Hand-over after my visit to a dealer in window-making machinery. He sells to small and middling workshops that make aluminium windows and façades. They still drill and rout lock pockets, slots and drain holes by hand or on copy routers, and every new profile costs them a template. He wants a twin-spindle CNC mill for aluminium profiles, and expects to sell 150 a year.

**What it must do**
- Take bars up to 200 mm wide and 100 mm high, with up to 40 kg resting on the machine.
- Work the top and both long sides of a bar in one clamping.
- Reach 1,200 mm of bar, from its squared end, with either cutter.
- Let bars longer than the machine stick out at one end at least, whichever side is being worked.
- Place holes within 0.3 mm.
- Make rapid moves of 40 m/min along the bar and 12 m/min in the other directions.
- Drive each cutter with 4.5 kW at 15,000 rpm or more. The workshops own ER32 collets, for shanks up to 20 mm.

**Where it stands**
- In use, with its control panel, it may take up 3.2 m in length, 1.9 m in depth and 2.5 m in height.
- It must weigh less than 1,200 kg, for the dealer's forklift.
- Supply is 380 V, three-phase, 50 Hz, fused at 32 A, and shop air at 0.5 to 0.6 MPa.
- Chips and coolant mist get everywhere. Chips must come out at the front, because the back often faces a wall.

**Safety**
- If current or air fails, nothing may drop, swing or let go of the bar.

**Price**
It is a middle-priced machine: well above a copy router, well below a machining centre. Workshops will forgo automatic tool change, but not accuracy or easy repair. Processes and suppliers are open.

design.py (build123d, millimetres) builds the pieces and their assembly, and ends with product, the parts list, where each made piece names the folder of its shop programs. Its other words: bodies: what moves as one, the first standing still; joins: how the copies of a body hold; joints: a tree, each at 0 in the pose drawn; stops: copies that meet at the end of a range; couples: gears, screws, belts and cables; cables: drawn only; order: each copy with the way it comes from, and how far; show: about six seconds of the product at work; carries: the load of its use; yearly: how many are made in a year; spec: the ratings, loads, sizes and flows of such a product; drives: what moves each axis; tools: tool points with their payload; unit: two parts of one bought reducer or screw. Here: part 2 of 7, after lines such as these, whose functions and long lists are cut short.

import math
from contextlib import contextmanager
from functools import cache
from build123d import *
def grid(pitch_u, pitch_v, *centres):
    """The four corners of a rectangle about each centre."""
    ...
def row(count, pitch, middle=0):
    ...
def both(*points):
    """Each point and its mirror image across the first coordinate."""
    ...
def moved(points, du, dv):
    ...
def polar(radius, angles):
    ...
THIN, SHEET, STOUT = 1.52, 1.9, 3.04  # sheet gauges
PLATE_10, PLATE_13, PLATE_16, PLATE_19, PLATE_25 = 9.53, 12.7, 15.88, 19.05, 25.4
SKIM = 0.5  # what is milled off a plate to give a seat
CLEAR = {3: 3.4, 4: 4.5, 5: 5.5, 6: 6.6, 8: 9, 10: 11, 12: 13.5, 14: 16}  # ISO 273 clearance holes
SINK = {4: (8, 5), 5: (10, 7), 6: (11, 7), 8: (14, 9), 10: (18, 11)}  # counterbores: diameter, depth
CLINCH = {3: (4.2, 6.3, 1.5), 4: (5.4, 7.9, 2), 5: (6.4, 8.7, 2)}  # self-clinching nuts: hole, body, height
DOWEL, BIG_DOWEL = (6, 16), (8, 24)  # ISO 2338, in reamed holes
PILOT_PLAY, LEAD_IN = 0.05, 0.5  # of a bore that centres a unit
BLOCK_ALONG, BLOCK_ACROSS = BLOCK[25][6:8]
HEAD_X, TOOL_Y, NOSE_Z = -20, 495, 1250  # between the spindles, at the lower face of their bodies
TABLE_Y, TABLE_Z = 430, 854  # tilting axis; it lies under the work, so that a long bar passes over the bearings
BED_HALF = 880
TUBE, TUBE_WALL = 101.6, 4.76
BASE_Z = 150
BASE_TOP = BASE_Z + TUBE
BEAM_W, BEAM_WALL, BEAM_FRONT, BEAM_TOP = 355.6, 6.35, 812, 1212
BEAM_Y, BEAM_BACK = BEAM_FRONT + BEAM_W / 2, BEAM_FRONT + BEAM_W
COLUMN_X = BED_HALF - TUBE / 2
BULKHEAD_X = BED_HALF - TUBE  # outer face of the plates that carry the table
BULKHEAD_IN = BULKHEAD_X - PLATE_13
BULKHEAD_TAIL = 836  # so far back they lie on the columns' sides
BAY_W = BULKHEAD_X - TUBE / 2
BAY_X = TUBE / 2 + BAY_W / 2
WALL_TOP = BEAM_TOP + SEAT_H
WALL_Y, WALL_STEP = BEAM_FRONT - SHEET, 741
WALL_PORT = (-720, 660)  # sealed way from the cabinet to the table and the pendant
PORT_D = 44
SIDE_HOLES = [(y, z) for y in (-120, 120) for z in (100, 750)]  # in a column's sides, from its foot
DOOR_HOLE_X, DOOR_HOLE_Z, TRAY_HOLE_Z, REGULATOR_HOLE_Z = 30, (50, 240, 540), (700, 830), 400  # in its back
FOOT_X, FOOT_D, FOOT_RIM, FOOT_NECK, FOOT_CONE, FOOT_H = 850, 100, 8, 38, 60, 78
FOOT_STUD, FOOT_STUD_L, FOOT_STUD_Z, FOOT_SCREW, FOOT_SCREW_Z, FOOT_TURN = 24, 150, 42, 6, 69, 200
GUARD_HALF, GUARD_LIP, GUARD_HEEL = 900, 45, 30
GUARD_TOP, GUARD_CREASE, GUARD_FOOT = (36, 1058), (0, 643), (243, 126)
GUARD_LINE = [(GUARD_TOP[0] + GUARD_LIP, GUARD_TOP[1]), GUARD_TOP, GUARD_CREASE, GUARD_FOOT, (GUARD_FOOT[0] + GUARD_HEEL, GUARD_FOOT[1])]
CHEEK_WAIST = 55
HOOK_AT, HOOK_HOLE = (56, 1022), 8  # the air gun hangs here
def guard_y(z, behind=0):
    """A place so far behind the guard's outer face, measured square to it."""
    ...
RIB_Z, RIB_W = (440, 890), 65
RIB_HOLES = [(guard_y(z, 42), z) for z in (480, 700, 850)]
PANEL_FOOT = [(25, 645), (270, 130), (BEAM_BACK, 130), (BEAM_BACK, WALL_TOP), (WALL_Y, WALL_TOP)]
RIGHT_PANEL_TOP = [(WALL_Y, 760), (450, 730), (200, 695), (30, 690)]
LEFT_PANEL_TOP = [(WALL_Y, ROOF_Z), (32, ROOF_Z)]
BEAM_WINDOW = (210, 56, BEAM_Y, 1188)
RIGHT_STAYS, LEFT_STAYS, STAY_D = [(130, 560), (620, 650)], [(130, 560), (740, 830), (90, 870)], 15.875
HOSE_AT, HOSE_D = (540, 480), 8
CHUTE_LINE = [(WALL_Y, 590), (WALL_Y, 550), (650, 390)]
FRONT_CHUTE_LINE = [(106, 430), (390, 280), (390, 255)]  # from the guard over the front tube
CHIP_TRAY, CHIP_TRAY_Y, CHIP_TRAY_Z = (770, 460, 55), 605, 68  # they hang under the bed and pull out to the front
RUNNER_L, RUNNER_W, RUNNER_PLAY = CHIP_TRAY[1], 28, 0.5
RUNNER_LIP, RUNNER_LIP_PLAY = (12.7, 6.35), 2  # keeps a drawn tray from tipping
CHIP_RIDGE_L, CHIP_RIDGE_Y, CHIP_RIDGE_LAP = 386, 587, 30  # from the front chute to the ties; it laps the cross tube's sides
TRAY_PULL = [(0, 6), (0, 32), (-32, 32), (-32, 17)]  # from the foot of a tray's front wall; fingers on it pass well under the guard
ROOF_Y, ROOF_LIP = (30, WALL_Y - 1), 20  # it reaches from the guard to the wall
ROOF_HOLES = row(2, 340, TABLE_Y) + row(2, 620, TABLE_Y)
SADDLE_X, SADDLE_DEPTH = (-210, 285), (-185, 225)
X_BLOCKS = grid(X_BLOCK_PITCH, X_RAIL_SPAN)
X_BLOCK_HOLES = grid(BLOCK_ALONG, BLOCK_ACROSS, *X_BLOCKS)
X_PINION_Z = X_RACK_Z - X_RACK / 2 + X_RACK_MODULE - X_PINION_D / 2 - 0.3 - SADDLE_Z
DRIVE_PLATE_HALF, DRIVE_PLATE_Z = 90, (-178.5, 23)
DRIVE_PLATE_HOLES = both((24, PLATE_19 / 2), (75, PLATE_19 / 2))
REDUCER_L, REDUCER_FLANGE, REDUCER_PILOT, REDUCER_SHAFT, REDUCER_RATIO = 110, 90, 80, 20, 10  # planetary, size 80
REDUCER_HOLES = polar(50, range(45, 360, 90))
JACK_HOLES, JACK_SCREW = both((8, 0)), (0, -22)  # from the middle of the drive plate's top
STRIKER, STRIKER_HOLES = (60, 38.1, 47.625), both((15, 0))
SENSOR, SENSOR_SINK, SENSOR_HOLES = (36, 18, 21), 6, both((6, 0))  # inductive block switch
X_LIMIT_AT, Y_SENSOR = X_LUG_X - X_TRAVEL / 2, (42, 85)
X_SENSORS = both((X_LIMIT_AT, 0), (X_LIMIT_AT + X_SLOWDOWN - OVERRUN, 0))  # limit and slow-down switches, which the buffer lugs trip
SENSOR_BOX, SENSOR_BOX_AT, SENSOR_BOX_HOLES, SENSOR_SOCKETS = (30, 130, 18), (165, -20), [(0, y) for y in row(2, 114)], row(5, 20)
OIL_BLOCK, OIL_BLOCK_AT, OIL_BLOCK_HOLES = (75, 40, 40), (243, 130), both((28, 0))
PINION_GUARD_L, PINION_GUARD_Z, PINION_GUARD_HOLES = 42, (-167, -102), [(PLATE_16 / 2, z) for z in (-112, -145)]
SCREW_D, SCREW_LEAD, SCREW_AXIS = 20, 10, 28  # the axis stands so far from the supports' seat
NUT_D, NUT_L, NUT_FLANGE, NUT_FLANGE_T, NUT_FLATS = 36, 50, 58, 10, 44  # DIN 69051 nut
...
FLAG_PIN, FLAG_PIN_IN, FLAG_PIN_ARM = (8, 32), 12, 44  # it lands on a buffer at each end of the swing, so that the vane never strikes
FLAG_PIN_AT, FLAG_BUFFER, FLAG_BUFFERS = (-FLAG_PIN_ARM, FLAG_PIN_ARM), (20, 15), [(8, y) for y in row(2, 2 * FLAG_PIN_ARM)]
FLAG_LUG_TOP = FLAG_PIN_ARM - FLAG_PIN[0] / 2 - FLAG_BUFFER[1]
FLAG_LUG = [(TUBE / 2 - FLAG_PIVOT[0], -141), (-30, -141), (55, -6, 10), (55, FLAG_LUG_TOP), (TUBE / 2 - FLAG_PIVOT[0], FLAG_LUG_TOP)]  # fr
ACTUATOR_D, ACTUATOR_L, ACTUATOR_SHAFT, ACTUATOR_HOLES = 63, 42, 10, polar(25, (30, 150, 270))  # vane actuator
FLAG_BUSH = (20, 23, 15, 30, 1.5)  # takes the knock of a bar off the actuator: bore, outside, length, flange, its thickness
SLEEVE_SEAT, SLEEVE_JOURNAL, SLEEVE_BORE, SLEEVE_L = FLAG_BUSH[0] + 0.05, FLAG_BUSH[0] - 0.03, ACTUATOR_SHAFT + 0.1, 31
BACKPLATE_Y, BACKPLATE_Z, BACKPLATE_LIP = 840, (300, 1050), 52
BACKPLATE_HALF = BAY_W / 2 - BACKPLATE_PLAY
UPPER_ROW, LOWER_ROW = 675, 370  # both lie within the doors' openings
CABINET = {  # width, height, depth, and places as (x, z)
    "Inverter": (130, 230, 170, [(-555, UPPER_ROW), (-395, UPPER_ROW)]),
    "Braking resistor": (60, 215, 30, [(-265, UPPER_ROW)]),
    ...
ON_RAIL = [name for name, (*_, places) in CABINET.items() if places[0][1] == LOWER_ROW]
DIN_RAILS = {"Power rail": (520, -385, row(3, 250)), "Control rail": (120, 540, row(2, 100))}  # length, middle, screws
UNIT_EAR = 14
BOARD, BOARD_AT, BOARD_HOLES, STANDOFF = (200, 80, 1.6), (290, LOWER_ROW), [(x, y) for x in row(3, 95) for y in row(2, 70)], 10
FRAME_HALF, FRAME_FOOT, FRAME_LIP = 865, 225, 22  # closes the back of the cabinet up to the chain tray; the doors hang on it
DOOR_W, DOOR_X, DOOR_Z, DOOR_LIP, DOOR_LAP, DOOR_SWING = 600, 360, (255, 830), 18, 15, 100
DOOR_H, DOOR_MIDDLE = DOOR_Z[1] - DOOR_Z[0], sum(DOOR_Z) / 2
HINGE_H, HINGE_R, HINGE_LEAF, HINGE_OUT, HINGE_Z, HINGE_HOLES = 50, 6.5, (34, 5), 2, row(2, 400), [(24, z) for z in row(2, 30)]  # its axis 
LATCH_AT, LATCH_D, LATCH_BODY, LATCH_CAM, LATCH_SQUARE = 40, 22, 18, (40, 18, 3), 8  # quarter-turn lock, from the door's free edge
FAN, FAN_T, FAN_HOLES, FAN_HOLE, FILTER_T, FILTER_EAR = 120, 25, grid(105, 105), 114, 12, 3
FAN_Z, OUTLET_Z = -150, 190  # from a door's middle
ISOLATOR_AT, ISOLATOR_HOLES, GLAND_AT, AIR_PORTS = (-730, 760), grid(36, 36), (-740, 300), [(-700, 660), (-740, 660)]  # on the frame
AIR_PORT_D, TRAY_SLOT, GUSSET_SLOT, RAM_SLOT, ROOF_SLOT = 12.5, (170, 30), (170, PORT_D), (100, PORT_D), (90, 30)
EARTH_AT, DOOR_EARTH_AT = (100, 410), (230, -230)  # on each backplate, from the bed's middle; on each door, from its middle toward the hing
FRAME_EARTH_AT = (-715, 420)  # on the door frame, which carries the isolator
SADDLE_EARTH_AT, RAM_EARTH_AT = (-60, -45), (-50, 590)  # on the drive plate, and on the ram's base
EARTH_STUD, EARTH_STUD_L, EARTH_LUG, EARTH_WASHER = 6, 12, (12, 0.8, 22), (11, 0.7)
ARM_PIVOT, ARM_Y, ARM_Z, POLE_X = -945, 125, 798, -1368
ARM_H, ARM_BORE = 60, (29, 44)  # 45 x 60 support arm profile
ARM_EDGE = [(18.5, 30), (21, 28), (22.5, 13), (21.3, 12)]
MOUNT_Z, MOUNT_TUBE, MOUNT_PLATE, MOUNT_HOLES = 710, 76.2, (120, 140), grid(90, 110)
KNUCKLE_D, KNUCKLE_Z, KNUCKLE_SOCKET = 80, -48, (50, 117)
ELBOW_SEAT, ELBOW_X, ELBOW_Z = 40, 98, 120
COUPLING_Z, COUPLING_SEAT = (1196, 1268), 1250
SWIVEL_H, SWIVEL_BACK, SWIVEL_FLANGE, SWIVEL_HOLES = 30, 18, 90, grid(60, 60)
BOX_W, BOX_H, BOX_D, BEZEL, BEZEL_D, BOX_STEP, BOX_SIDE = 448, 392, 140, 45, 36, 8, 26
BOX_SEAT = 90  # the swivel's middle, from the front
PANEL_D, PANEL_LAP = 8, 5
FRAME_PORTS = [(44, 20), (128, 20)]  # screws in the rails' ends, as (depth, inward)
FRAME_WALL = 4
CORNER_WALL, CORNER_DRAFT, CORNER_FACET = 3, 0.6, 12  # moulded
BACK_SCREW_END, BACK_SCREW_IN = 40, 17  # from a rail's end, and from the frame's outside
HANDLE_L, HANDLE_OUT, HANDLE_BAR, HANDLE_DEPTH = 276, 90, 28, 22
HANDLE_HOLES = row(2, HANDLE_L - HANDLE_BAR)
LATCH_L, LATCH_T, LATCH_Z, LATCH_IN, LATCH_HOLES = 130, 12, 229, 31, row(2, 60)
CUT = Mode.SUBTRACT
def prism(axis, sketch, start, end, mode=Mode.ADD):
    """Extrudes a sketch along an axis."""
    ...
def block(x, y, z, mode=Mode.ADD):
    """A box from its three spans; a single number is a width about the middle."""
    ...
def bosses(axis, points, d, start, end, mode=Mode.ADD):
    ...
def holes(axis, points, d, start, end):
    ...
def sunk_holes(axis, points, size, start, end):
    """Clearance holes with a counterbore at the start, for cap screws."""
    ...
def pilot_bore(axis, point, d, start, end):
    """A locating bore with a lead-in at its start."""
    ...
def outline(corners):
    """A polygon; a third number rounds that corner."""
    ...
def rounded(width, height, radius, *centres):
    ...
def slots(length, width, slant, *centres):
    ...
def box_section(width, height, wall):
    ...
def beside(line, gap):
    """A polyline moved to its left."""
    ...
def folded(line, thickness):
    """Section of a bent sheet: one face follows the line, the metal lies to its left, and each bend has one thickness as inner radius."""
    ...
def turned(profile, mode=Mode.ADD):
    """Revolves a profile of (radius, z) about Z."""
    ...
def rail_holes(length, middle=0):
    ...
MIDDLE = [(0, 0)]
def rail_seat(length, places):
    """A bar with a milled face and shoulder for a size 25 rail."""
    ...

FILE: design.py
@cache
def make_rear_wall():
    half, narrow, step, top, brace = BED_HALF, BULKHEAD_IN, WALL_STEP - BASE_TOP, WALL_TOP - BASE_TOP, BRACE_Z - BASE_TOP
    with BuildPart() as wall:
        prism("Y", outline([(-narrow, 0), (narrow, 0), (narrow, step), (half, step), (half, top), (-half, top), (-half, step), (-narrow, step)]), 0, SHEET)
        holes("Y", moved([WALL_PORT], 0, -BASE_TOP), PORT_D, 0, SHEET)
        block((-half, -BULKHEAD_X - BRACE_NOTCH), (0, SHEET), (brace - BRACE_BEAD, brace + PLATE_13 + BRACE_BEAD), CUT)
    return wall.part


@cache
def make_cabinet_floor():
    """It reaches from column to column, with a notch for the bulkhead's tail; the left one lies upside down."""
    with BuildPart() as floor:
        block(BAY_W, (0, BEAM_W - 10), (0, SHEET))
        block((BAY_W / 2 - PLATE_13, BAY_W / 2), (0, BULKHEAD_TAIL - BEAM_FRONT), (0, SHEET), CUT)
    return floor.part


@cache
def make_chute():
    with BuildPart() as chute:
        prism("X", folded(moved(CHUTE_LINE, -WALL_Y, -CHUTE_LINE[1][1])[::-1], SHEET), -BULKHEAD_IN + 1, BULKHEAD_IN - 1)
    return chute.part


@cache
def make_front_chute():
    with BuildPart() as chute:
        prism("X", folded(moved(FRONT_CHUTE_LINE, *(-v for v in FRONT_CHUTE_LINE[1])), SHEET), -BULKHEAD_IN, BULKHEAD_IN)
    return chute.part


@cache
def make_runner():
    """A chip tray slides on it; the origin is in its inner corner."""
    with BuildPart() as runner:
        prism("Y", folded([(RUNNER_W, 0), (0, 0), (0, BASE_Z - CHIP_TRAY_Z)], STOUT), -RUNNER_L / 2, RUNNER_L / 2)
    return runner.part


@cache
def make_chip_ridge():
    """A roof over the middle cross tube, which sheds chips into the trays on both sides."""
    half = TUBE / 2
    with BuildPart() as ridge:
        prism("Y", folded([(-half, -CHIP_RIDGE_LAP), (-half, 0), (0, half), (half, 0), (half, -CHIP_RIDGE_LAP)], SHEET), -CHIP_RIDGE_L / 2, CHIP_RIDGE_L / 2)
    return ridge.part


@cache
def make_runner_lip():
    with BuildPart() as lip:
        block((0, RUNNER_LIP[0]), RUNNER_L, (0, RUNNER_LIP[1]))
    return lip.part


@cache
def make_foot():
    with BuildPart() as foot:
        turned([(0, 0), (FOOT_D / 2 - 2, 0), (FOOT_D / 2, 2), (FOOT_D / 2, FOOT_RIM), (FOOT_NECK / 2, FOOT_CONE), (FOOT_NECK / 2, FOOT_H - 1), (FOOT_NECK / 2 - 1, FOOT_H), (0, FOOT_H)])
        holes("Z", MIDDLE, FOOT_STUD, FOOT_STUD_Z - 8, FOOT_H)
        holes("X", [(0, FOOT_SCREW_Z)], FOOT_SCREW, 0, FOOT_NECK)
    return foot.part


# ================================================================ guards and cabinet
def from_crease(points):
    return [(y, z - GUARD_CREASE[1], *radius) for y, z, *radius in points]


@cache
def make_front_guard():
    with BuildPart() as guard:
        prism("X", folded(from_crease(GUARD_LINE), SHEET), -GUARD_HALF, GUARD_HALF)
    return guard.part


@cache
def make_guard_cheek():
    lip, top, crease, foot, heel = beside(GUARD_LINE, SHEET)
    with BuildPart() as cheek:
        prism("X", outline(from_crease([lip, (*top, SHEET), (*crease, SHEET), (*foot, SHEET), heel, (CHEEK_WAIST, GUARD_CREASE[1])])), 0, SHEET)
        holes("X", from_crease([HOOK_AT]), HOOK_HOLE, 0, SHEET)
    return cheek.part


@cache
def make_guard_rib():
    low, high = RIB_Z
    edge = [(guard_y(high, SHEET), high), (*beside(GUARD_LINE, SHEET)[2], SHEET), (guard_y(low, SHEET), low), (guard_y(low, RIB_W), low), (RIB_W + 5, GUARD_CREASE[1]), (guard_y(high, RIB_W), high)]
    with BuildPart() as rib:
        prism("X", outline(from_crease(edge)), 0, STOUT)
        holes("X", from_crease(RIB_HOLES), CLEAR[8], 0, STOUT)
    return rib.part


def panel_holes(stays):
    return moved(SIDE_HOLES, BEAM_Y, BASE_TOP) + stays


def end_panel(top, stays):
    prism("X", outline(from_crease(PANEL_FOOT + top)), 0, SHEET)
    prism("X", rounded(*BEAM_WINDOW[:2], 6, *from_crease([BEAM_WINDOW[2:]])), 0, SHEET, CUT)
    holes("X", from_crease(panel_holes(stays)), CLEAR[6], 0, SHEET)


@cache
def make_right_panel():
    with BuildPart() as panel:
        end_panel(RIGHT_PANEL_TOP, RIGHT_STAYS)
        holes("X", from_crease([HOSE_AT]), 14.5, 0, SHEET)  # bulkhead fitting for the air gun
    return panel.part


@cache
def make_left_panel():
    """Its slot is open to the front, so that it slides off the pendant's arm to the rear."""
    with BuildPart() as panel:
        end_panel(LEFT_PANEL_TOP, LEFT_STAYS)
        prism("X", rounded(2 * MOUNT_PLATE[0] + 4, MOUNT_PLATE[1] + 4, 8, *from_crease([(ARM_Y - MOUNT_PLATE[0] / 2, MOUNT_Z)])), 0, SHEET, CUT)
    return panel.part


@cache
def make_tilt_roof():
    with BuildPart() as roof:
        prism("Y", folded([(SHEET - TUBE, -ROOF_LIP), (SHEET - TUBE, 0), (PLATE_13, 0)], SHEET), *(y - TABLE_Y for y in ROOF_Y))
        holes("Z", [(PLATE_13 / 2, y - TABLE_Y) for y in ROOF_HOLES], CLEAR[5], 0, SHEET)
    return roof.part


@cache
def make_chip_tray():
    length, width, height = CHIP_TRAY
    with BuildPart() as tray:
        for axis, across, along in (("X", width, length), ("Y", length, width)):
            prism(axis, folded([(-across / 2, height), (-across / 2, 0), (across / 2, 0), (across / 2, height)], THIN), -along / 2 + 3 * THIN, along / 2 - 3 * THIN)
    return tray.part


@cache
def make_tray_pull():
    """Its ends meet the runners when the tray is home."""
    half = CHIP_TRAY[0] / 2 + RUNNER_PLAY + STOUT
    with BuildPart() as pull:
        prism("X", folded(TRAY_PULL, SHEET), -half, half)
    return pull.part


def unit_holes(name):
    """The screws of a cabinet unit, from its middle."""
    return [(0, way * (CABINET[name][1] + UNIT_EAR) / 2) for way in (-1, 1)]


def bay_holes(side):
    units = [point for name, (*_, places) in CABINET.items() if name not in ON_RAIL for x, z in places for point in moved(unit_holes(name), x, z)]
    return [(x, z) for x, z in units + [(middle + x, LOWER_ROW) for _, middle, places in DIN_RAILS.values() for x in places] if x * side > 0]


def backplate(side):
    middle = side * BAY_X
    prism("Z", folded([(-BACKPLATE_HALF, BACKPLATE_LIP), (-BACKPLATE_HALF, 0), (BACKPLATE_HALF, 0), (BACKPLATE_HALF, BACKPLATE_LIP)], STOUT), *(z - BASE_TOP for z in BACKPLATE_Z))
    holes("X", [(y + BEAM_Y - BACKPLATE_Y, z) for y, z in SIDE_HOLES if y < 0], CLEAR[6], -BAY_W, BAY_W)
    holes("Y", moved(bay_holes(side), -middle, -BASE_TOP), CLINCH[4][0], 0, STOUT)
    holes("Y", [(side * EARTH_AT[0] - middle, EARTH_AT[1] - BASE_TOP)], EARTH_STUD, 0, STOUT)


@cache
def make_power_plate():
    with BuildPart() as plate:
        backplate(-1)
        holes("Y", moved([WALL_PORT], BAY_X, -BASE_TOP), PORT_D, 0, STOUT)
    return plate.part


@cache
def make_control_plate():
    with BuildPart() as plate:
        backplate(1)
        holes("Y", moved(BOARD_HOLES, BOARD_AT[0] - BAY_X, BOARD_AT[1] - BASE_TOP), 3, 0, STOUT)
    return plate.part


FRAME_HOLES = both(*[(x, BASE_TOP + z) for x in (DOOR_HOLE_X, COLUMN_X - DOOR_HOLE_X) for z in DOOR_HOLE_Z])
HINGE_X = DOOR_W / 2 + HINGE_OUT
LEAF_HOLES = [(u, z + v) for z in HINGE_Z for u, v in HINGE_HOLES]
FRAME_LEAF_HOLES = both(*moved(LEAF_HOLES, DOOR_X + HINGE_X, DOOR_MIDDLE))
REGULATOR_HOLES, REGULATOR_AT = both((DOOR_HOLE_X, 0)), (-COLUMN_X, BASE_TOP + REGULATOR_HOLE_Z)


@cache
def make_door_frame():
    """Its lip lies under the chain tray. The mains and the air come in through it, and the isolator sits on it."""
    top = TRAY_Z - STOUT
    with BuildPart() as sheet:
        prism("X", folded([(FRAME_LIP, top), (0, top), (0, FRAME_FOOT)], SHEET), -FRAME_HALF, FRAME_HALF)
        prism("Y", rounded(DOOR_W - 2 * DOOR_LAP, DOOR_H - 2 * DOOR_LAP, 5, *both((DOOR_X, DOOR_MIDDLE))), 0, SHEET, CUT)
        holes("Y", FRAME_HOLES + moved(REGULATOR_HOLES, *REGULATOR_AT), CLEAR[6], 0, SHEET)
        holes("Y", FRAME_LEAF_HOLES, CLINCH[5][0], 0, SHEET)
        holes("Y", moved(ISOLATOR_HOLES, *ISOLATOR_AT), CLEAR[4], 0, SHEET)
        holes("Y", [ISOLATOR_AT], 12.5, 0, SHEET)
        holes("Y", [GLAND_AT], 25.5, 0, SHEET)
        holes("Y", AIR_PORTS, AIR_PORT_D, 0, SHEET)
        holes("Y", [FRAME_EARTH_AT], EARTH_STUD, 0, SHEET)
    return sheet.part


def door_leaf_holes(side):
    return [(side * (HINGE_X - u), z) for u, z in LEAF_HOLES]


def door(side):
    """The origin is in the middle of its inner face; the hinges lie toward the bed's end."""
    prism("X", folded([(DOOR_LIP, DOOR_H / 2), (0, DOOR_H / 2), (0, -DOOR_H / 2), (DOOR_LIP, -DOOR_H / 2)], SHEET), -DOOR_W / 2, DOOR_W / 2)
    holes("Y", door_leaf_holes(side), CLINCH[5][0], 0, SHEET)
    holes("Y", [(side * (LATCH_AT - DOOR_W / 2), 0)], LATCH_D + 0.5, 0, SHEET)
    holes("Y", [(0, FAN_Z), (0, OUTLET_Z)], FAN_HOLE, 0, SHEET)
    holes("Y", moved(FAN_HOLES, 0, FAN_Z), CLEAR[4], 0, SHEET)
    holes("Y", moved(FAN_HOLES, 0, OUTLET_Z), CLINCH[4][0], 0, SHEET)
    holes("Y", [(side * DOOR_EARTH_AT[0], DOOR_EARTH_AT[1])], EARTH_STUD, 0, SHEET)


@cache
def make_control_door():
    with BuildPart() as panel:
        door(1)
    return panel.part


@cache
def make_power_door():
    with BuildPart() as panel:
        door(-1)
    return panel.part


TRAY_HOLES = [(x, BASE_TOP + z - TRAY_Z) for x, _ in both((DOOR_HOLE_X, 0), (COLUMN_X - DOOR_HOLE_X, 0)) for z in TRAY_HOLE_Z]


@cache
def make_chain_tray():
    with BuildPart() as tray:
        prism("X", folded([(0, BEAM_TOP - TUBE + TRAY_LAP - TRAY_Z), (0, -STOUT), (TRAY_W, -STOUT), (TRAY_W, TRAY_LIP)], STOUT), -TRAY_HALF, TRAY_HALF)
        holes("Y", TRAY_HOLES, CLEAR[6], 0, STOUT)
        prism("Y", slots(*TRAY_SLOT, 0, (TRAY_PORT[0], TRAY_PORT[1] - TRAY_Z)), 0, STOUT, CUT)
        holes("Z", moved(CHAIN_HOLES, 0, X_CHAIN_Y - BEAM_BACK), CLINCH[5][0], -STOUT, 0)
    return tray.part


# ================================================================ saddle
@cache
def make_saddle():
    rear = SADDLE_DEPTH[1]
    with BuildPart() as saddle:
        prism("Z", rounded(SADDLE_X[1] - SADDLE_X[0], rear - SADDLE_DEPTH[0], 6, (sum(SADDLE_X) / 2, sum(SADDLE_DEPTH) / 2)), 0, PLATE_19)
        prism("Z", rounded(90, 80, 9, *X_BLOCKS), 0, SKIM, CUT)  # seats of the X blocks
        prism("Z", rounded(90, 90, 9, *Y_BLOCKS), PLATE_19, PLATE_19 - SKIM, CUT)  # seats of the Y blocks
        sunk_holes("Z", X_BLOCK_HOLES + STRIKER_HOLES, 8, PLATE_19, 0)
        holes("Z", Y_BLOCK_HOLES + moved(Y_HOUSING_HOLES, 0, Y_NUT_ON_SADDLE), 6, 0, PLATE_19)
        holes("Z", moved(OIL_BLOCK_HOLES, *OIL_BLOCK_AT) + moved(CHAIN_HOLES, Y_CHAIN_X, Y_CHAIN_END - CHAIN_END / 2), 5, PLATE_19, PLATE_19 - 14)
        holes("Z", [point for at in X_SENSORS for point in moved(SENSOR_HOLES, *at)], 3, 0, 8)
        holes("Z", moved(SENSOR_BOX_HOLES, *SENSOR_BOX_AT), 4, PLATE_19, PLATE_19 - 10)
        holes("Z", [(Y_SENSOR[0], Y_SENSOR[1] + u) for u, _ in SENSOR_HOLES], 3, PLATE_19, PLATE_19 - 8)
        holes("Y", DRIVE_PLATE_HOLES, 8, rear, rear - 25)
        holes("Z", Y_BLOCK_DOWELS, DOWEL[0], PLATE_19, PLATE_19 - 14)
    return saddle.part


@cache
def make_striker():
    with BuildPart() as striker:
        block(*STRIKER[:2], (-STRIKER[2], 0))
        holes("Z", STRIKER_HOLES, 8, 0, -16)
    return striker.part


@cache
def make_drive_plate():
    low, high = DRIVE_PLATE_Z
    with BuildPart() as plate:
        prism("Y", rounded(2 * DRIVE_PLATE_HALF, high - low, 8, (0, (low + high) / 2)), 0, PLATE_16)
        prism("Y", slots(CLEAR[8] + 3, CLEAR[8], 90, *DRIVE_PLATE_HOLES), 0, PLATE_16, CUT)  # the slots set the mesh
        pilot_bore("Y", (0, X_PINION_Z), REDUCER_PILOT + PILOT_PLAY, PLATE_16, 0)
        holes("Y", moved(REDUCER_HOLES, 0, X_PINION_Z), CLEAR[6], 0, PLATE_16)
        holes("Y", [SADDLE_EARTH_AT], EARTH_STUD, 0, PLATE_16)
        holes("Z", moved(JACK_HOLES, 0, PLATE_16 / 2), 5, high, high - 14)
        holes("Z", moved(CHAIN_HOLES, 0, PLATE_16 / 2), 5, low, low + 11)
        for side in (-1, 1):
            holes("X", PINION_GUARD_HOLES, 4, side * DRIVE_PLATE_HALF, side * (DRIVE_PLATE_HALF - 10))
    return plate.part


@cache
def make_pinion_guard():
    half, (low, top) = DRIVE_PLATE_HALF + SHEET, PINION_GUARD_Z
    with BuildPart() as guard:
        prism("Y", folded([(-half, top), (-half, low), (half, low), (half, top)], SHEET), -PINION_GUARD_L, -0.5)
        for side in (-1, 1):
            block((side * DRIVE_PLATE_HALF, side * half), (-0.5, PLATE_16), (low + 4 * SHEET, top))
        holes("X", PINION_GUARD_HOLES, CLEAR[4], -half, half)
    return guard.part


@cache
def make_jack_plate():
    with BuildPart() as plate:
        prism("Z", rounded(36, 42, 4, (0, -13)), 0, PLATE_10)
        holes("Z", JACK_HOLES, CLEAR[5], 0, PLATE_10)
        holes("Z", [JACK_SCREW], 6, 0, PLATE_10)
    return plate.part


def nut_seat():
    pilot_bore("Z", (0, 0), NUT_D + PILOT_PLAY, 0, -HOUSING_L)
    holes("Z", NUT_HOLES, 6, 0, -14)


@cache
def make_y_nut_housing():
    length, foot = Y_HOUSING_FOOT
    with BuildPart() as housing:
        block(2 * Y_HOUSING_HALF, (-HOUSING_TOP, Y_HOUSING_DROP), (-HOUSING_L, 0))
        block(2 * Y_HOUSING_HALF, (Y_HOUSING_DROP - foot, Y_HOUSING_DROP), ((-HOUSING_L - length) / 2, (length - HOUSING_L) / 2))
        nut_seat()
        holes("Y", Y_HOUSING_HOLES, CLEAR[6], Y_HOUSING_DROP - foot, Y_HOUSING_DROP)
    return housing.part


@cache
def make_z_nut_housing():
    with BuildPart() as housing:
        block(2 * Z_HOUSING_HALF, (-Z_HOUSING_REACH, HOUSING_TOP), (-HOUSING_L, 0))
        nut_seat()
        holes("Y", Z_HOUSING_HOLES, 6, -Z_HOUSING_REACH, 18 - Z_HOUSING_REACH)
    return housing.part


@cache
def make_motor_bracket():
    width, height, length = BRACKET_FOOT
    half = BRACKET_SIDE / 2
    with BuildPart() as bracket:
        prism("Z", rounded(BRACKET_SIDE, BRACKET_SIDE, 4), 0, BRACKET_T)
        for side in (-1, 1):
            block((side * (half - width), side * half), (SCREW_AXIS - height, SCREW_AXIS), (-length, 0))
        holes("Z", MIDDLE, COUPLING_D + 4, 0, BRACKET_T)
        pilot_bore("Z", (0, 0), SERVO_PILOT + PILOT_PLAY, BRACKET_T, BRACKET_T - 4)
        holes("Z", SERVO_HOLES, 6, 0, BRACKET_T)
        sunk_holes("Y", BRACKET_HOLES, 6, SCREW_AXIS - height, SCREW_AXIS)
        holes("Y", COUPLING_GUARD_HOLES, 4, SCREW_AXIS - height, SCREW_AXIS - height + 10)
    return bracket.part


@cache
def make_coupling_guard():
    half, room, seat = BRACKET_SIDE / 2, COUPLING_D / 2 + COUPLING_GUARD_GAP, SCREW_AXIS - BRACKET_FOOT[1]
    with BuildPart() as guard:
        prism("Z", folded([(half, seat), (room, seat), (room, -room), (-room, -room), (-room, seat), (-half, seat)], THIN), *COUPLING_GUARD_Z)
        holes("Y", COUPLING_GUARD_HOLES, CLEAR[4], seat - THIN, seat)
    return guard.part


# ================================================================ ram
def drive_seats(axis, shoulder, face, seat):
    """Seats and tapped holes for the two supports and the motor bracket of a ball screw."""
    for start, length in ((shoulder - SCREW_L - FLOATING_L, FLOATING_L), (shoulder, BRACKET_AT + BRACKET_T)):
        prism(axis, rounded(DRIVE_SEAT_W, length + 2 * DRIVE_SEAT_LAP, DRIVE_SEAT_R, (0, start + length / 2)), face, seat, CUT)
    holes(axis, moved(FIXED_HOLES, 0, shoulder) + moved(FLOATING_HOLES, 0, shoulder - SCREW_L - FLOATING_L), 5, 0, PLATE_19)
    holes(axis, moved(BRACKET_HOLES, 0, shoulder + BRACKET_AT), 6, 0, PLATE_19)


@cache
def make_ram_base():
    notch, half = Y_SHOULDER + BRACKET_AT, BRACKET_SIDE / 2 + 1
    with BuildPart() as base:
        prism("Z", outline([(-RAM_HALF, PLATE_19), (RAM_HALF, PLATE_19), (RAM_HALF, RAM_L), (half, RAM_L), (half, notch), (-half, notch), (-half, RAM_L), (-RAM_HALF, RAM_L)]), 0, PLATE_19)
        prism("Z", rounded(2 * RAM_SLOT_HALF, SCREW_L - PAD_L, 5, (0, Y_SHOULDER - SCREW_L / 2)), 0, PLATE_19, CUT)  # the nut's housing runs in this slot
        for x in row(2, Y_RAIL_SPAN):
            block((x - Y_SEAT_W / 2, x + Y_SEAT_W / 2), (0, RAM_L), (0, SKIM), CUT)  # rail seat
            holes("Z", [(x, y) for y in rail_holes(Y_RAIL_L, Y_RAIL_Y)], 6, 0, PLATE_19)
        drive_seats("Z", Y_SHOULDER, PLATE_19, PLATE_19 - SKIM)
        holes("Z", Y_RAIL_DOWELS, DOWEL[0], 0, PLATE_19)
        holes("Z", Y_DOGS, 10, 0, PLATE_19)
        holes("Z", [RAM_EARTH_AT], EARTH_STUD, 0, PLATE_19)
    return base.part

@cache
def make_upright():
    edge = [(RAM_HALF, 0), (RAM_HALF, GUSSET_H), (UPRIGHT_HALF, GUSSET_H + 24), (UPRIGHT_HALF, UPRIGHT_H)]
    with BuildPart() as upright:
        prism("Y", outline(edge + [(-x, z) for x, z in edge[::-1]]), 0, PLATE_19)
        drive_seats("Y", Z_SHOULDER, 0, SKIM)
        holes("Y", [point for z in STIRRUP_Z for point in moved(STIRRUP_HOLES, 0, z)], 6, 0, PLATE_19)
    return upright.part


@cache
def make_ram_side():
    with BuildPart() as side:
        prism("X", outline([(0, 0), (RAM_L, 0), (RAM_L, RAM_RIM), (GUSSET_FOOT, RAM_RIM), (GUSSET_TOP, GUSSET_H, 8), (0, GUSSET_H)]), 0, PLATE_13)
        prism("X", outline(GUSSET_WINDOW), 0, PLATE_13, CUT)
        holes("X", STRIP_HOLES, 6, 0, PLATE_13)
        holes("X", [CONDUIT_PORT], CONDUIT_D + 4, 0, PLATE_13)
        holes("X", [THROTTLE_AT], THROTTLE_PORT, 0, PLATE_13)
        holes("X", moved(THROTTLE_HOLES, *THROTTLE_AT), 4, 0, PLATE_13)
        holes("Z", [(PLATE_13 / 2, y) for y in GUSSET_COVER_HOLES], 5, GUSSET_H, GUSSET_H - 12)
        with Locations(Pos(0, 0, GUSSET_H) * GUSSET_SLOPE):
            holes("Z", [(PLATE_13 / 2, y) for y in GUSSET_SLOPE_HOLES], 5, 0, -12)
    return side.part


@cache
def make_riser():
    with BuildPart() as riser:
        block(RISER, (-RISER_H, 0), Z_RAIL_L)
        holes("Y", [(0, z) for z in rail_holes(Z_RAIL_L)], 5, -RISER_H, 14 - RISER_H)
        holes("X", [(Z_SENSOR_Y, z + u) for z in Z_SENSOR_Z for u, _ in SENSOR_HOLES], 3, RISER / 2, RISER / 2 - 8)
    return riser.part


@cache
def make_stirrup():
    half, back = COVER_HALF - THIN, PLATE_19 + STOUT
    with BuildPart() as stirrup:
        prism("Z", folded([(half, STIRRUP_LEG), (half, back), (-half, back), (-half, STIRRUP_LEG)], STOUT), -STIRRUP_H / 2, STIRRUP_H / 2)
        holes("Y", STIRRUP_HOLES, CLEAR[6], PLATE_19, back)
        holes("Y", moved(Z_CHAIN_HOLES, 0, -STIRRUP_Z[1]), CLINCH[5][0], PLATE_19, back)
        holes("X", moved(COVER_HOLES[:1], 0, -STIRRUP_Z[0]), CLINCH[5][0], -half, half)
    return stirrup.part


@cache
def make_head_cover():
    """Front, two corner facets and two sides, bent from one blank; every edge is square to the sheet."""
    line = [(-COVER_HALF, COVER_BACK), (-COVER_HALF, COVER_FACET), (-COVER_FACE_HALF, COVER_FRONT), (COVER_FACE_HALF, COVER_FRONT), (COVER_HALF, COVER_FACET), (COVER_HALF, COVER_BACK)]
    land = 2 * THIN  # flat length of an edge on each side of a bend
    facet = Vector(COVER_HALF - COVER_FACE_HALF, COVER_FACET - COVER_FRONT)
    shoulder = COVER_BROW + HOOD_SLOPE * (facet.Y - land)
    with BuildPart() as cover:
        prism("Z", folded(line, THIN), COVER_BOTTOM, COVER_BROW)
        for side in (-1, 1):
            along = Vector(side * facet.X, facet.Y).normalized()
            corner = Vector(side * COVER_HALF, COVER_FACET)
            bend = [tuple(corner - along * land)[:2], tuple(corner)[:2], (corner.X, COVER_FACET + land)]
            prism("Z", folded(bend[::side], THIN), COVER_BROW, shoulder)
            face = Plane((side * COVER_FACE_HALF, COVER_FRONT, 0), along, along.cross(Vector(0, 0, 1)))
            extrude(face * outline([(land, COVER_BROW), (facet.length - land, COVER_BROW), (facet.length - land, shoulder)]), amount=THIN, dir=face.z_dir * -side)
            start = COVER_FACET + land
            wall = [(start, COVER_BOTTOM), (COVER_BACK, COVER_TAIL), (COVER_BACK, COVER_TOP), (HOOD_KNEE, COVER_TOP, THIN), (start, COVER_BROW + HOOD_SLOPE * (start - COVER_FRONT))]
            prism("X", outline(wall), side * COVER_HALF, side * (COVER_HALF - THIN))
        holes("X", COVER_HOLES, CLEAR[5], -COVER_HALF, COVER_HALF)
        holes("X", [(CLIP_HOLE_Y, z) for z in CLIP_Z], CLINCH[3][0], 0, COVER_HALF)
    return cover.part


@cache
def make_hood():
    rise = Vector(0, 1, HOOD_SLOPE).normalized()
    slope = Plane((0, COVER_FRONT, COVER_BROW), (1, 0, 0), Vector(1, 0, 0).cross(rise))
    with BuildPart() as hood:
        prism("X", folded([(COVER_FRONT, COVER_BROW), (HOOD_KNEE, COVER_TOP), (HOOD_BACK, COVER_TOP)], THIN), -COVER_HALF, COVER_HALF)
        for side in (-1, 1):
            extrude(slope * outline([(side * COVER_FACE_HALF, 0), (side * COVER_HALF, 0), (side * COVER_HALF, (COVER_FACET - COVER_FRONT) / rise.Y)]), amount=2 * THIN, both=True, mode=CUT)
        block((-COVER_HALF, HOOD_NOTCH[0]), (HOOD_NOTCH[1], HOOD_BACK), (COVER_TOP, COVER_TOP + THIN), CUT)  # the chain comes out here
    return hood.part


@cache
def make_gusset_cover():
    drop = (GUSSET_COVER_END - GUSSET_TOP) * (GUSSET_H - RAM_RIM) / (GUSSET_FOOT - GUSSET_TOP)
    with BuildPart() as cover:
        prism("X", folded([(PLATE_19 + 1, 0), (GUSSET_TOP, 0), (GUSSET_COVER_END, -drop)], STOUT), 0.5 - RAM_OUT, RAM_OUT - 0.5)
        holes("Z", both(*[(RAM_HALF + PLATE_13 / 2, y) for y in GUSSET_COVER_HOLES]), CLEAR[5], 0, STOUT)
        with Locations(GUSSET_SLOPE):
            holes("Z", both(*[(RAM_HALF + PLATE_13 / 2, y) for y in GUSSET_SLOPE_HOLES]), CLEAR[5], 0, STOUT)
        prism("Z", slots(*GUSSET_SLOT, 0, GUSSET_PORT), 0, STOUT, CUT)
    return cover.part


@cache
def make_ram_cover():
    (front, back), (low, top), half = RAM_COVER_Y, RAM_COVER_Z, RAM_COVER_OUT
    with BuildPart() as cover:
        prism("Y", folded([(half, low), (half, top), (-half, top), (-half, low)], SHEET), RAM_COVER_ROOF, back - 3 * SHEET)
        prism("X", folded([(back, low), (back, top), (RAM_COVER_ROOF, top)], SHEET), 3 * SHEET - half, half - 3 * SHEET)
        for side in (-1, 1):
            block((side * RAM_OUT, side * half), (front, RAM_COVER_ROOF), (low, top - 4 * SHEET))
        prism("X", slots(*VENT, *VENTS), -half, half, CUT)
        holes("X", STRIP_HOLES, CLEAR[6], -half, half)
        holes("X", [point for y in TANK_Y for point in moved(TANK_HOLES, y, 0)], CLINCH[4][0], 0, half)
        holes("X", Y_CHAIN_ARM_HOLES, CLINCH[4][0], -half, 0)
        prism("X", slots(*RAM_SLOT, 0, RAM_PORT), -half, 0, CUT)
        holes("Z", moved(RAM_ISLAND_HOLES, *RAM_ISLAND_AT), CLINCH[4][0], top - SHEET, top)
        prism("Z", slots(*ROOF_SLOT, 0, ROOF_PORT), top - SHEET, top, CUT)
    return cover.part


@cache
def make_cover_strip():
    with BuildPart() as strip:
        block((0, STOUT), STRIP_Y, STRIP_Z)
        holes("X", STRIP_HOLES, CLEAR[6], 0, STOUT)
    return strip.part


@cache
def make_chain_arm():
    reach = -Y_CHAIN_X + Y_CHAIN[0] / 2 - RAM_COVER_OUT
    with BuildPart() as arm:
        prism("Y", folded([(0, -Y_CHAIN_ARM_LEG), (0, 0), (-reach, 0)], STOUT), -CHAIN_END / 2, CHAIN_END / 2)
        holes("X", moved(Y_CHAIN_ARM_HOLES, -Y_CHAIN_ARM_Y, -Y_CHAIN_ARM_Z), CLEAR[4], -STOUT, 0)
        holes("Z", moved(CHAIN_HOLES, Y_CHAIN_X + RAM_COVER_OUT, 0), CLINCH[5][0], -STOUT, 0)
    return arm.part


# ================================================================ Z slide
@cache
def make_z_plate():
    half, (low, top), (foot, head) = Z_PLATE_HALF, Z_PLATE_Z, Z_EAR_Z
    with BuildPart() as plate:
        prism("Y", outline([(half, low, 3), (half, top, 3), (Z_EAR_X, top, 3), (Z_EAR_X, head, 3), (-half, head, 8), (-half, foot, 8), (Z_EAR_X, foot, 3), (Z_EAR_X, low, 3)]), 0, Z_PLATE_T)
        sunk_holes("Y", Z_BLOCK_HOLES, 5, 0, Z_PLATE_T)
        sunk_holes("Y", moved(Z_HOUSING_HOLES, 0, Z_NUT_ON_PLATE), 6, 0, Z_PLATE_T)
        holes("Y", both(*[(SPINDLE_PITCH / 2, z) for z in rail_holes(SELECT_RAIL_L, SELECT_RAIL_Z)]), 6, 0, Z_PLATE_T)
        holes("Y", SHELF_HOLES + moved(POST_HOLES, *POST_AT), CLEAR[6], 0, Z_PLATE_T)
        holes("Y", [Z_DOG_AT] + STOP_BAR_HOLES, 8, 0, Z_PLATE_T)
        holes("Y", moved(MIST_BLOCK_HOLES, *MIST_BLOCK_AT), 4, 0, Z_PLATE_T)
        for side in (-1, 1):
            holes("X", moved(Z_RIB_HOLES, -Z_PLATE_Y, 0), 6, side * half, side * (half - 16))
    return plate.part


@cache
def make_z_rib():
    with BuildPart() as rib:
        prism("X", outline(Z_RIB), 0, PLATE_13)
        holes("X", Z_RIB_HOLES, CLEAR[6], 0, PLATE_13)
    return rib.part


@cache
def make_spindle_carrier():
    with BuildPart() as carrier:
        prism("Y", rounded(SPINDLE_FOOT_W, CARRIER_H, 3, (0, CARRIER_H / 2)), 0, CARRIER_T)
        sunk_holes("Y", CARRIER_HOLES, 8, 0, CARRIER_T)
        sunk_holes("Y", both(*moved(STOP_DOG_HOLES, STOP_DOG_X, STOP_DOG_Z)), 6, 0, CARRIER_T)
        holes("Y", SPINDLE_HOLES, 8, 0, CARRIER_T)
        holes("Z", [(0, CARRIER_T / 2)], 8, CARRIER_H, CARRIER_H - 18)
    return carrier.part


@cache
def make_cylinder_shelf():
    rods, pitch = both((SPINDLE_PITCH / 2, ROD_Y)), SELECT_CYLINDER[2]
    with BuildPart() as shelf:
        prism("Z", outline([(-SHELF_HALF, Z_PLATE_Y), (-SHELF_HALF, SHELF_FRONT, 6), (SHELF_HALF, SHELF_FRONT, 6), (SHELF_HALF, Z_PLATE_Y)]), 0, PLATE_16)
        holes("Z", rods, 15, 0, PLATE_16)
        holes("Z", grid(pitch, pitch, *rods), 5, 0, PLATE_16)
        holes("Y", moved(SHELF_HOLES, 0, -SHELF_Z), 6, Z_PLATE_Y, Z_PLATE_Y - 16)
    return shelf.part


@cache
def make_stop_bar():
    length, depth, height = STOP_BAR
    with BuildPart() as bar:
        block(length, (-depth, 0), (0, height))
        holes("Y", moved(STOP_BAR_HOLES, 0, -Z_PLATE_Z[0]), CLEAR[8], -depth, 0)
        holes("Z", both((STOP_SCREW_X, -depth / 2)), STOP_SCREW[0], 0, height)
    return bar.part


@cache
def make_stop_dog():
    with BuildPart() as dog:
        block(STOP_DOG[0], (0, STOP_DOG[1]), (0, STOP_DOG[2]))
        holes("Y", STOP_DOG_HOLES, 6, 0, 16)
    return dog.part


@cache
def make_chain_post():
    with BuildPart() as post:
        block(POST[0], (-POST_L, 0), POST[1])
        holes("Y", POST_HOLES, 6, 0, -16)
        holes("Y", moved(CHAIN_HOLES, Z_CHAIN_X - POST_AT[0], RAM_Z + Z_CHAIN_LOOP - Z_CHAIN_RUNS[1] - CHAIN_REACH - NOSE_Z - POST_AT[1]), 5, -POST_L, 12 - POST_L)
    return post.part


# ================================================================ table
@cache
def make_table_tube():
    with BuildPart() as tube:
        prism("X", box_section(TUBE, TUBE, TUBE_WALL), -TABLE_HALF, TABLE_HALF)
        holes("Z", MIDDLE, CLEAR[6], -TUBE / 2, 0)  # vent
        holes("Z", TABLE_CLIPS, 3, -TUBE / 2, 0)
    return tube.part


@cache
def make_hose_rod():
    with BuildPart() as rod:
        bosses("X", MIDDLE, HOSE_ROD_D, -TABLE_HALF, TABLE_HALF)
    return rod.part


@cache
def make_table_seat():
    return rail_seat(TABLE_SEAT_L, rail_holes(TABLE_RAIL_L) + [RAIL_STOP_X])


def cheek_hub():
    bosses("X", MIDDLE, 2 * CHEEK_R, 0, PLATE_19)
    holes("X", STUB_HOLES, 8, 0, PLATE_19)
    holes("X", CHEEK_DOWELS, BIG_DOWEL[0], 0, PLATE_19)


@cache
def make_table_cheek():
    with BuildPart() as cheek:
        prism("X", outline([(-CHEEK_R, CHEEK_LOW, 12), (CHEEK_R, CHEEK_LOW, 12), (CHEEK_R, 0), (-CHEEK_R, 0)]), 0, PLATE_19)
        cheek_hub()
    return cheek.part


@cache
def make_index_cheek():
    """The bolt slides on its face from one bush to the next."""
    rim = INDEX_R + INDEX_RIM
    with BuildPart() as cheek:
        bosses("X", MIDDLE, 2 * rim, 0, PLATE_19)
        block((0, PLATE_19), 2 * rim, (INDEX_RIM, rim), CUT)
        cheek_hub()
        holes("X", INDEX_SEATS, INDEX_BUSH[1], 0, PLATE_19)
    return cheek.part


@cache
def make_index_guide():
    """The origin is on its seat, and its nose reaches through the bulkhead."""
    flange, nose = GUIDE_D / 2, GUIDE_NOSE / 2
    with BuildPart() as guide:
        turned([(0, -GUIDE_T), (flange - 1, -GUIDE_T), (flange, 1 - GUIDE_T), (flange, 0), (nose, 0), (nose, GUIDE_NOSE_L - 1), (nose - 1, GUIDE_NOSE_L), (0, GUIDE_NOSE_L)])
        holes("Z", MIDDLE, INDEX_BUSH[1], -GUIDE_T, GUIDE_NOSE_L)
        holes("Z", GUIDE_HOLES, CLEAR[8], -GUIDE_T, 0)
        holes("Z", GUIDE_DOWELS, BIG_DOWEL[0], -GUIDE_T, 0)
        holes("Z", cylinder_holes(INDEX_CYLINDER), INDEX_CYLINDER[3], -GUIDE_T, -4)
    return guide.part


@cache
def make_index_bolt():
    """Its shank is straight, so that no load pushes it out, and it stays in without air."""
    radius, (nose, taper) = INDEX_BOLT / 2, INDEX_NOSE
    with BuildPart() as bolt:
        turned([(0, 0), (radius, 0), (radius, INDEX_BOLT_L - nose), (radius - taper, INDEX_BOLT_L), (0, INDEX_BOLT_L)])
        holes("Z", MIDDLE, 8, 0, 17)
    return bolt.part


@cache
def make_flag_lug():
    with BuildPart() as lug:
        prism("X", outline(FLAG_LUG), 0, PLATE_19)
        holes("X", MIDDLE, FLAG_BUSH[1], 0, PLATE_19)
        holes("X", ACTUATOR_HOLES, 5, 0, PLATE_19)
        holes("Z", FLAG_BUFFERS, 6, FLAG_LUG_TOP, FLAG_LUG_TOP - 15)
    return lug.part


def stub_shaft(end):
    flange, shaft = STUB_FLANGE / 2, JOURNAL_D / 2
    turned([(0, -STUB_FLANGE_T), (flange - 1, -STUB_FLANGE_T), (flange, 1 - STUB_FLANGE_T), (flange, 0), (shaft, 0), (shaft, STUB_L - 1), (shaft - 1, STUB_L), *end])
    holes("Z", STUB_HOLES, CLEAR[8], -STUB_FLANGE_T, 0)
    holes("Z", STUB_DOWELS, BIG_DOWEL[0], -STUB_FLANGE_T, 0)


@cache
def make_idle_shaft():
    with BuildPart() as shaft:
        stub_shaft([(0, STUB_L)])
    return shaft.part


@cache
def make_drive_shaft():
    seat, end = PINION_SEAT_D / 2, STUB_L + TILT_PINION_W - 0.5
    with BuildPart() as shaft:
        stub_shaft([(seat, STUB_L), (seat, end - 1), (seat - 1, end), (0, end)])
        prism("X", slots(*KEY[:2], 90, (0, STUB_L + TILT_PINION_W / 2)), STUB_END / 2 - KEY_DEPTH, STUB_END, CUT)
        holes("Z", MIDDLE, 8, end, end - 22)
    return shaft.part


def involute_teeth(module, teeth, backlash):
    """A spur wheel of 20 degrees with a gap on +X."""
    pressure = math.radians(20)
    pitch = module * teeth / 2
    base, root, tip = pitch * math.cos(pressure), pitch - 1.25 * module, pitch + module

    def flank(radius, tooth, side):
        angle = math.acos(min(1, base / radius))
        half = (math.pi * module / 2 - backlash) / (2 * pitch) + math.tan(pressure) - pressure - math.tan(angle) + angle
        return polar(radius, [math.degrees((tooth + 0.5) * 2 * math.pi / teeth + side * half)])[0]

    with BuildSketch() as wheel:
        with BuildLine():
            for k in range(teeth):
                ThreePointArc(*[flank(r, k, -1) for r in (root, pitch, tip)])
                Line(flank(tip, k, -1), flank(tip, k, 1))
                ThreePointArc(*[flank(r, k, 1) for r in (tip, pitch, root)])
                Line(flank(root, k, 1), flank(root, k + 1, -1))
        make_face()
    return wheel.sketch


@cache
def make_tilt_pinion():
    with BuildPart() as pinion:
        prism("Z", involute_teeth(TILT_MODULE, TILT_TEETH, TILT_BACKLASH), 0, TILT_PINION_W)
        holes("Z", MIDDLE, STUB_END, 0, TILT_PINION_W)
        block((0, KEY_ROOF), KEY[1], (0, TILT_PINION_W), CUT)
    return pinion.part


TILT_GAPS = row(26, math.pi * TILT_MODULE)


@cache
def make_tilt_rack():
    """The origin is on the pitch line."""
    lean, half, root = math.tan(math.radians(20)), math.pi * TILT_MODULE / 4, -1.25 * TILT_MODULE
    teeth = [(y + side * (half + z * lean), z) for y in TILT_GAPS for side, z in ((-1, TILT_MODULE), (-1, root), (1, root), (1, TILT_MODULE))]
    end, low = TILT_RACK_L / 2, TILT_MODULE - TILT_RACK_H
    with BuildPart() as rack:
        prism("X", outline([(end, TILT_MODULE), (end, low), (-end, low), (-end, TILT_MODULE), *teeth]), -PLATE_25, 0)
        holes("X", moved(TILT_RACK_HOLES, 0, TILT_R), CLEAR[8], -PLATE_25, 0)
    return rack.part


@cache
def make_rack_carrier():
    (low, top), end, toe = RACK_CARRIER_Z, TILT_RACK_L / 2, TILT_CYLINDER_Z - 20
    front = -end - RACK_CARRIER_LEG
    with BuildPart() as carrier:
        prism("X", outline([(front, top), (front, toe, 5), (-end, toe), (-end, low, 12), (end, low), (end, top)]), -PLATE_25, 0)
        sunk_holes("X", RACK_CARRIER_HOLES, 8, -PLATE_25, 0)
        holes("X", TILT_RACK_HOLES, 8, -PLATE_25, 0)
        holes("Y", [(-PLATE_25 / 2, TILT_CYLINDER_Z)], CLEAR[12], front, -end)
    return carrier.part


@cache
def make_clamp_base():
    length, middle = TONGUE_L + CARRIAGE_TRAVEL, (0, CARRIAGE_Y + TONGUE_Y + CARRIAGE_TRAVEL / 2)  # the slot's ends stop the carriage
    settings = [(INDEX_AT[0], CARRIAGE_Y + INDEX_AT[1] + y) for y in range(0, CARRIAGE_TRAVEL + 1, INDEX_PITCH)]
    with BuildPart() as base:
        prism("Z", rounded(CLAMP_W, CLAMP_Y[1] - CLAMP_Y[0], 3, (0, sum(CLAMP_Y) / 2)), -CLAMP_BASE_T, 0)
        prism("Z", slots(length, SLOT_W, 90, middle), -CLAMP_BASE_T, 0, CUT)
        prism("Z", rounded(SLOT_BAR[0] + 2, length + 10, 4.5, middle), -CLAMP_BASE_T, -CLAMP_BASE_T / 2, CUT)
        holes("Z", settings, INDEX_HOLE, -CLAMP_BASE_T, 0)
        holes("Z", settings, INDEX_D + 3, -CLAMP_BASE_T, CARRIAGE_FOOT - INDEX_GRIP + 0.5)  # room for the pin's balls
        sunk_holes("Z", grid(BLOCK_ALONG, BLOCK_ACROSS), 8, 0, -CLAMP_BASE_T)
        sunk_holes("Z", moved(LOCK_HOLES, 0, LOCK_Y), 8, 0, -CLAMP_BASE_T)
        holes("Z", FENCE_HOLES, CLEAR[8], -CLAMP_BASE_T, 0)
        holes("Z", FENCE_DOWELS + BLOCK_DOWELS, DOWEL[0], -CLAMP_BASE_T, 0)
        holes("Z", both(*moved(REST_HOLES, REST_X, FENCE_Y)), CLEAR[6], -CLAMP_BASE_T, 0)
    return base.part


@cache
def make_work_rest():
    with BuildPart() as rest:
        block(REST[0], (-REST[1], 0), (0, REST[2]))
        holes("Z", REST_HOLES, 6, 0, REST[2])
    return rest.part


@cache
def make_fence():
    with BuildPart() as fence:
        block(CLAMP_W, (0, FENCE_T), (0, FENCE_H))
        prism("Y", rounded(52, FENCE_H - 30, 8, (0, FENCE_H / 2)), FENCE_T, 12, CUT)
        holes("Z", moved(FENCE_HOLES, 0, -FENCE_Y - PLATE_10), 8, 0, 20)
        holes("Z", moved(FENCE_DOWELS, 0, -FENCE_Y - PLATE_10), DOWEL[0], 0, 10)
        holes("Y", FACING_HOLES, 4, 0, 11)
    return fence.part


@cache
def make_fence_facing():
    with BuildPart() as facing:
        prism("Y", rounded(CLAMP_W, FACING_H, 2, (0, FACING_H / 2)), 0, PLATE_10)
        sunk_holes("Y", FACING_HOLES, 4, 0, PLATE_10)
    return facing.part


@cache
def make_lock_block():
    with BuildPart() as lock:
        block(*LOCK[:2], (-LOCK[2], 0))
        holes("Z", LOCK_HOLES, 8, 0, -20)
        holes("Y", [(0, LOCK_Z - CLAMP_Z + CLAMP_BASE_T)], 8, -LOCK[1], LOCK[1])
        for side in (-1, 1):
            holes("X", [LOCK_CLIP], 3, side * LOCK[0] / 2, side * (LOCK[0] / 2 - 8))
    return lock.part


@cache
def make_jaw_carriage():
    pitch, rod = CLAMP_CYLINDER[2], CLAMP_CYLINDER[6]
    with BuildPart() as carriage:
        block(CARRIAGE_W, (-CARRIAGE_L, CARRIAGE_T), (0, CARRIAGE_FOOT))
        block(CARRIAGE_W, (0, CARRIAGE_T), (0, CARRIAGE_H))
        prism("Z", slots(TONGUE_L, SLOT_W - 0.1, 90, (0, TONGUE_Y)), -TONGUE[2], 0)
        sunk_holes("Z", SLOT_BAR_HOLES, 6, CARRIAGE_FOOT, -TONGUE[2])
        holes("Z", [INDEX_AT], INDEX_HOLE, 0, CARRIAGE_FOOT)
        holes("Y", [(0, JAW_Z)], rod + 3, 0, CARRIAGE_T)
        holes("Y", grid(pitch, pitch, (0, JAW_Z)), 6, 0, CARRIAGE_T)
    return carriage.part


@cache
def make_slot_bar():
    with BuildPart() as bar:
        block(SLOT_BAR[0], TONGUE[:2], (-SLOT_BAR[1], 0))
        holes("Z", SLOT_BAR_HOLES, 6, -SLOT_BAR[1], 0)
    return bar.part


@cache
def make_jaw_pad():
    with BuildPart() as pad:
        turned([(0, 0), (JAW_D / 2, 0), (JAW_D / 2, JAW_T - 2), (JAW_D / 2 - 2, JAW_T), (0, JAW_T)])
        sunk_holes("Z", MIDDLE, 10, JAW_T, 0)
    return pad.part


@cache
def make_stop_flag():
    with BuildPart() as flag:
        prism("X", outline(FLAG_EDGE), -PLATE_13, 0)
        holes("X", MIDDLE, FLAG_BUSH[0], -PLATE_13, 0)
        holes("X", [FLAG_PIN_AT], FLAG_PIN[0], -PLATE_13, 0)
        holes("Y", [(-PLATE_13 / 2, 0)], 5, 0, FLAG_EDGE[1][0])  # set screw on the shaft's flat
    return flag.part


@cache
def make_flag_sleeve():
    """Pressed into the flag, it runs in the lug's bush; the set screw passes through it."""
    seat, journal = SLEEVE_SEAT / 2, SLEEVE_JOURNAL / 2
    with BuildPart() as sleeve:
        turned([(0, 0), (seat, 0), (seat, PLATE_13), (journal, PLATE_13 + 1), (journal, SLEEVE_L - LEAD_IN), (journal - LEAD_IN, SLEEVE_L), (0, SLEEVE_L)])
        holes("Z", MIDDLE, SLEEVE_BORE, 0, SLEEVE_L)
        holes("X", [(0, PLATE_13 / 2)], CLEAR[5], 0, SLEEVE_SEAT)
    return sleeve.part


# ================================================================ pendant
def arm_section(edge=ARM_EDGE, play=0):
    quarter = [(u + play, v + play) for u, v in edge]
    half = quarter + [(u, -v) for u, v in quarter[::-1]]
    return half + [(-u, -v) for u, v in half]


def arm_tube(length):
    with BuildPart() as tube:
        prism("Z", outline(arm_section()), 0, length)
        prism("Z", rounded(*ARM_BORE, 4), 0, length, CUT)
    return tube.part


ARM_L = ARM_PIVOT - KNUCKLE_SOCKET[0] - POLE_X - ELBOW_SEAT
POLE_L = COUPLING_SEAT - ARM_Z - ELBOW_SEAT


@cache
def make_arm_tube():
    return arm_tube(ARM_L)


@cache
def make_pole():
    return arm_tube(POLE_L)


# the pendant's frame profile, as (depth from the front, inward from the outside)
FRAME_EDGE = [(0, 5), (5, 0), (BEZEL_D - 4, 0), (BEZEL_D + 4, BOX_STEP), (BOX_D, BOX_STEP), (BOX_D, BOX_SIDE), (BEZEL_D, BOX_SIDE), (BEZEL_D, BEZEL),
              (PANEL_D + STOUT + 0.2, BEZEL), (PANEL_D + STOUT + 0.2, BEZEL - PANEL_LAP - 1), (PANEL_D, BEZEL - PANEL_LAP - 1), (PANEL_D, BEZEL), (0, BEZEL)]
FRAME_VOIDS = [[(4, 7), (7, 4), (30, 4), (36, 10), (36, 22), (32, 22), (32, 41), (15, 41), (15, 35), (4, 35)], [(66, 12), (114, 12), (114, 22), (66, 22)]]  # the swivel's screws pass beside the second
RAIL_W, RAIL_H = BOX_W - 2 * BEZEL, BOX_H - 2 * BEZEL
PULL_HOLES = [(LATCH_Z - BOX_H / 2 + x, LATCH_IN) for x in LATCH_HOLES]


def frame_rail(length):
    """Lies along X, with its front at y = 0 and its outside at z = 0."""
    prism("X", outline(FRAME_EDGE), -length / 2, length / 2)
    for void in FRAME_VOIDS:
        prism("X", outline(void), -length / 2, length / 2, CUT)
    for end in (-1, 1):
        holes("X", FRAME_PORTS, 5, end * length / 2, end * (length / 2 - 17))
        holes("Y", [(end * (length / 2 - BACK_SCREW_END), BACK_SCREW_IN)], 4, BOX_D, BOX_D - 10)


@cache
def make_top_rail():
    with BuildPart() as rail:
        frame_rail(RAIL_W)
    return rail.part


@cache
def make_bottom_rail():
    with BuildPart() as rail:
        frame_rail(RAIL_W)
        holes("Z", [(0, BOX_SEAT)], 40, BOX_STEP, BOX_SIDE)
        holes("Z", moved(SWIVEL_HOLES, 0, BOX_SEAT), CLEAR[6], BOX_STEP, BOX_SIDE)
    return rail.part


def side_rail():
    """A handle's screws bear on the outer wall, and go in through the inner one."""
    frame_rail(RAIL_H)
    sunk = [(x, HANDLE_DEPTH) for x in HANDLE_HOLES]
    holes("Z", sunk, CLEAR[6], 0, FRAME_WALL)
    holes("Z", sunk, SINK[6][0], FRAME_WALL, BEZEL)


@cache
def make_left_rail():
    with BuildPart() as rail:
        side_rail()
    return rail.part


@cache
def make_right_rail():
    with BuildPart() as rail:
        side_rail()
        holes("Y", PULL_HOLES, CLEAR[4], 0, FRAME_WALL)
        holes("Y", PULL_HOLES, SINK[4][0], FRAME_WALL, BEZEL_D)
    return rail.part


def corner_hollow():
    side, middle = BEZEL - BOX_STEP - 2 * CORNER_WALL, (BEZEL + BOX_STEP) / 2
    with BuildPart() as hollow:
        extrude(Plane.XZ.offset(-BOX_D) * rounded(side, side, 4, (middle, middle)), amount=BOX_D - BEZEL_D - 1, taper=CORNER_DRAFT)
    return hollow.part
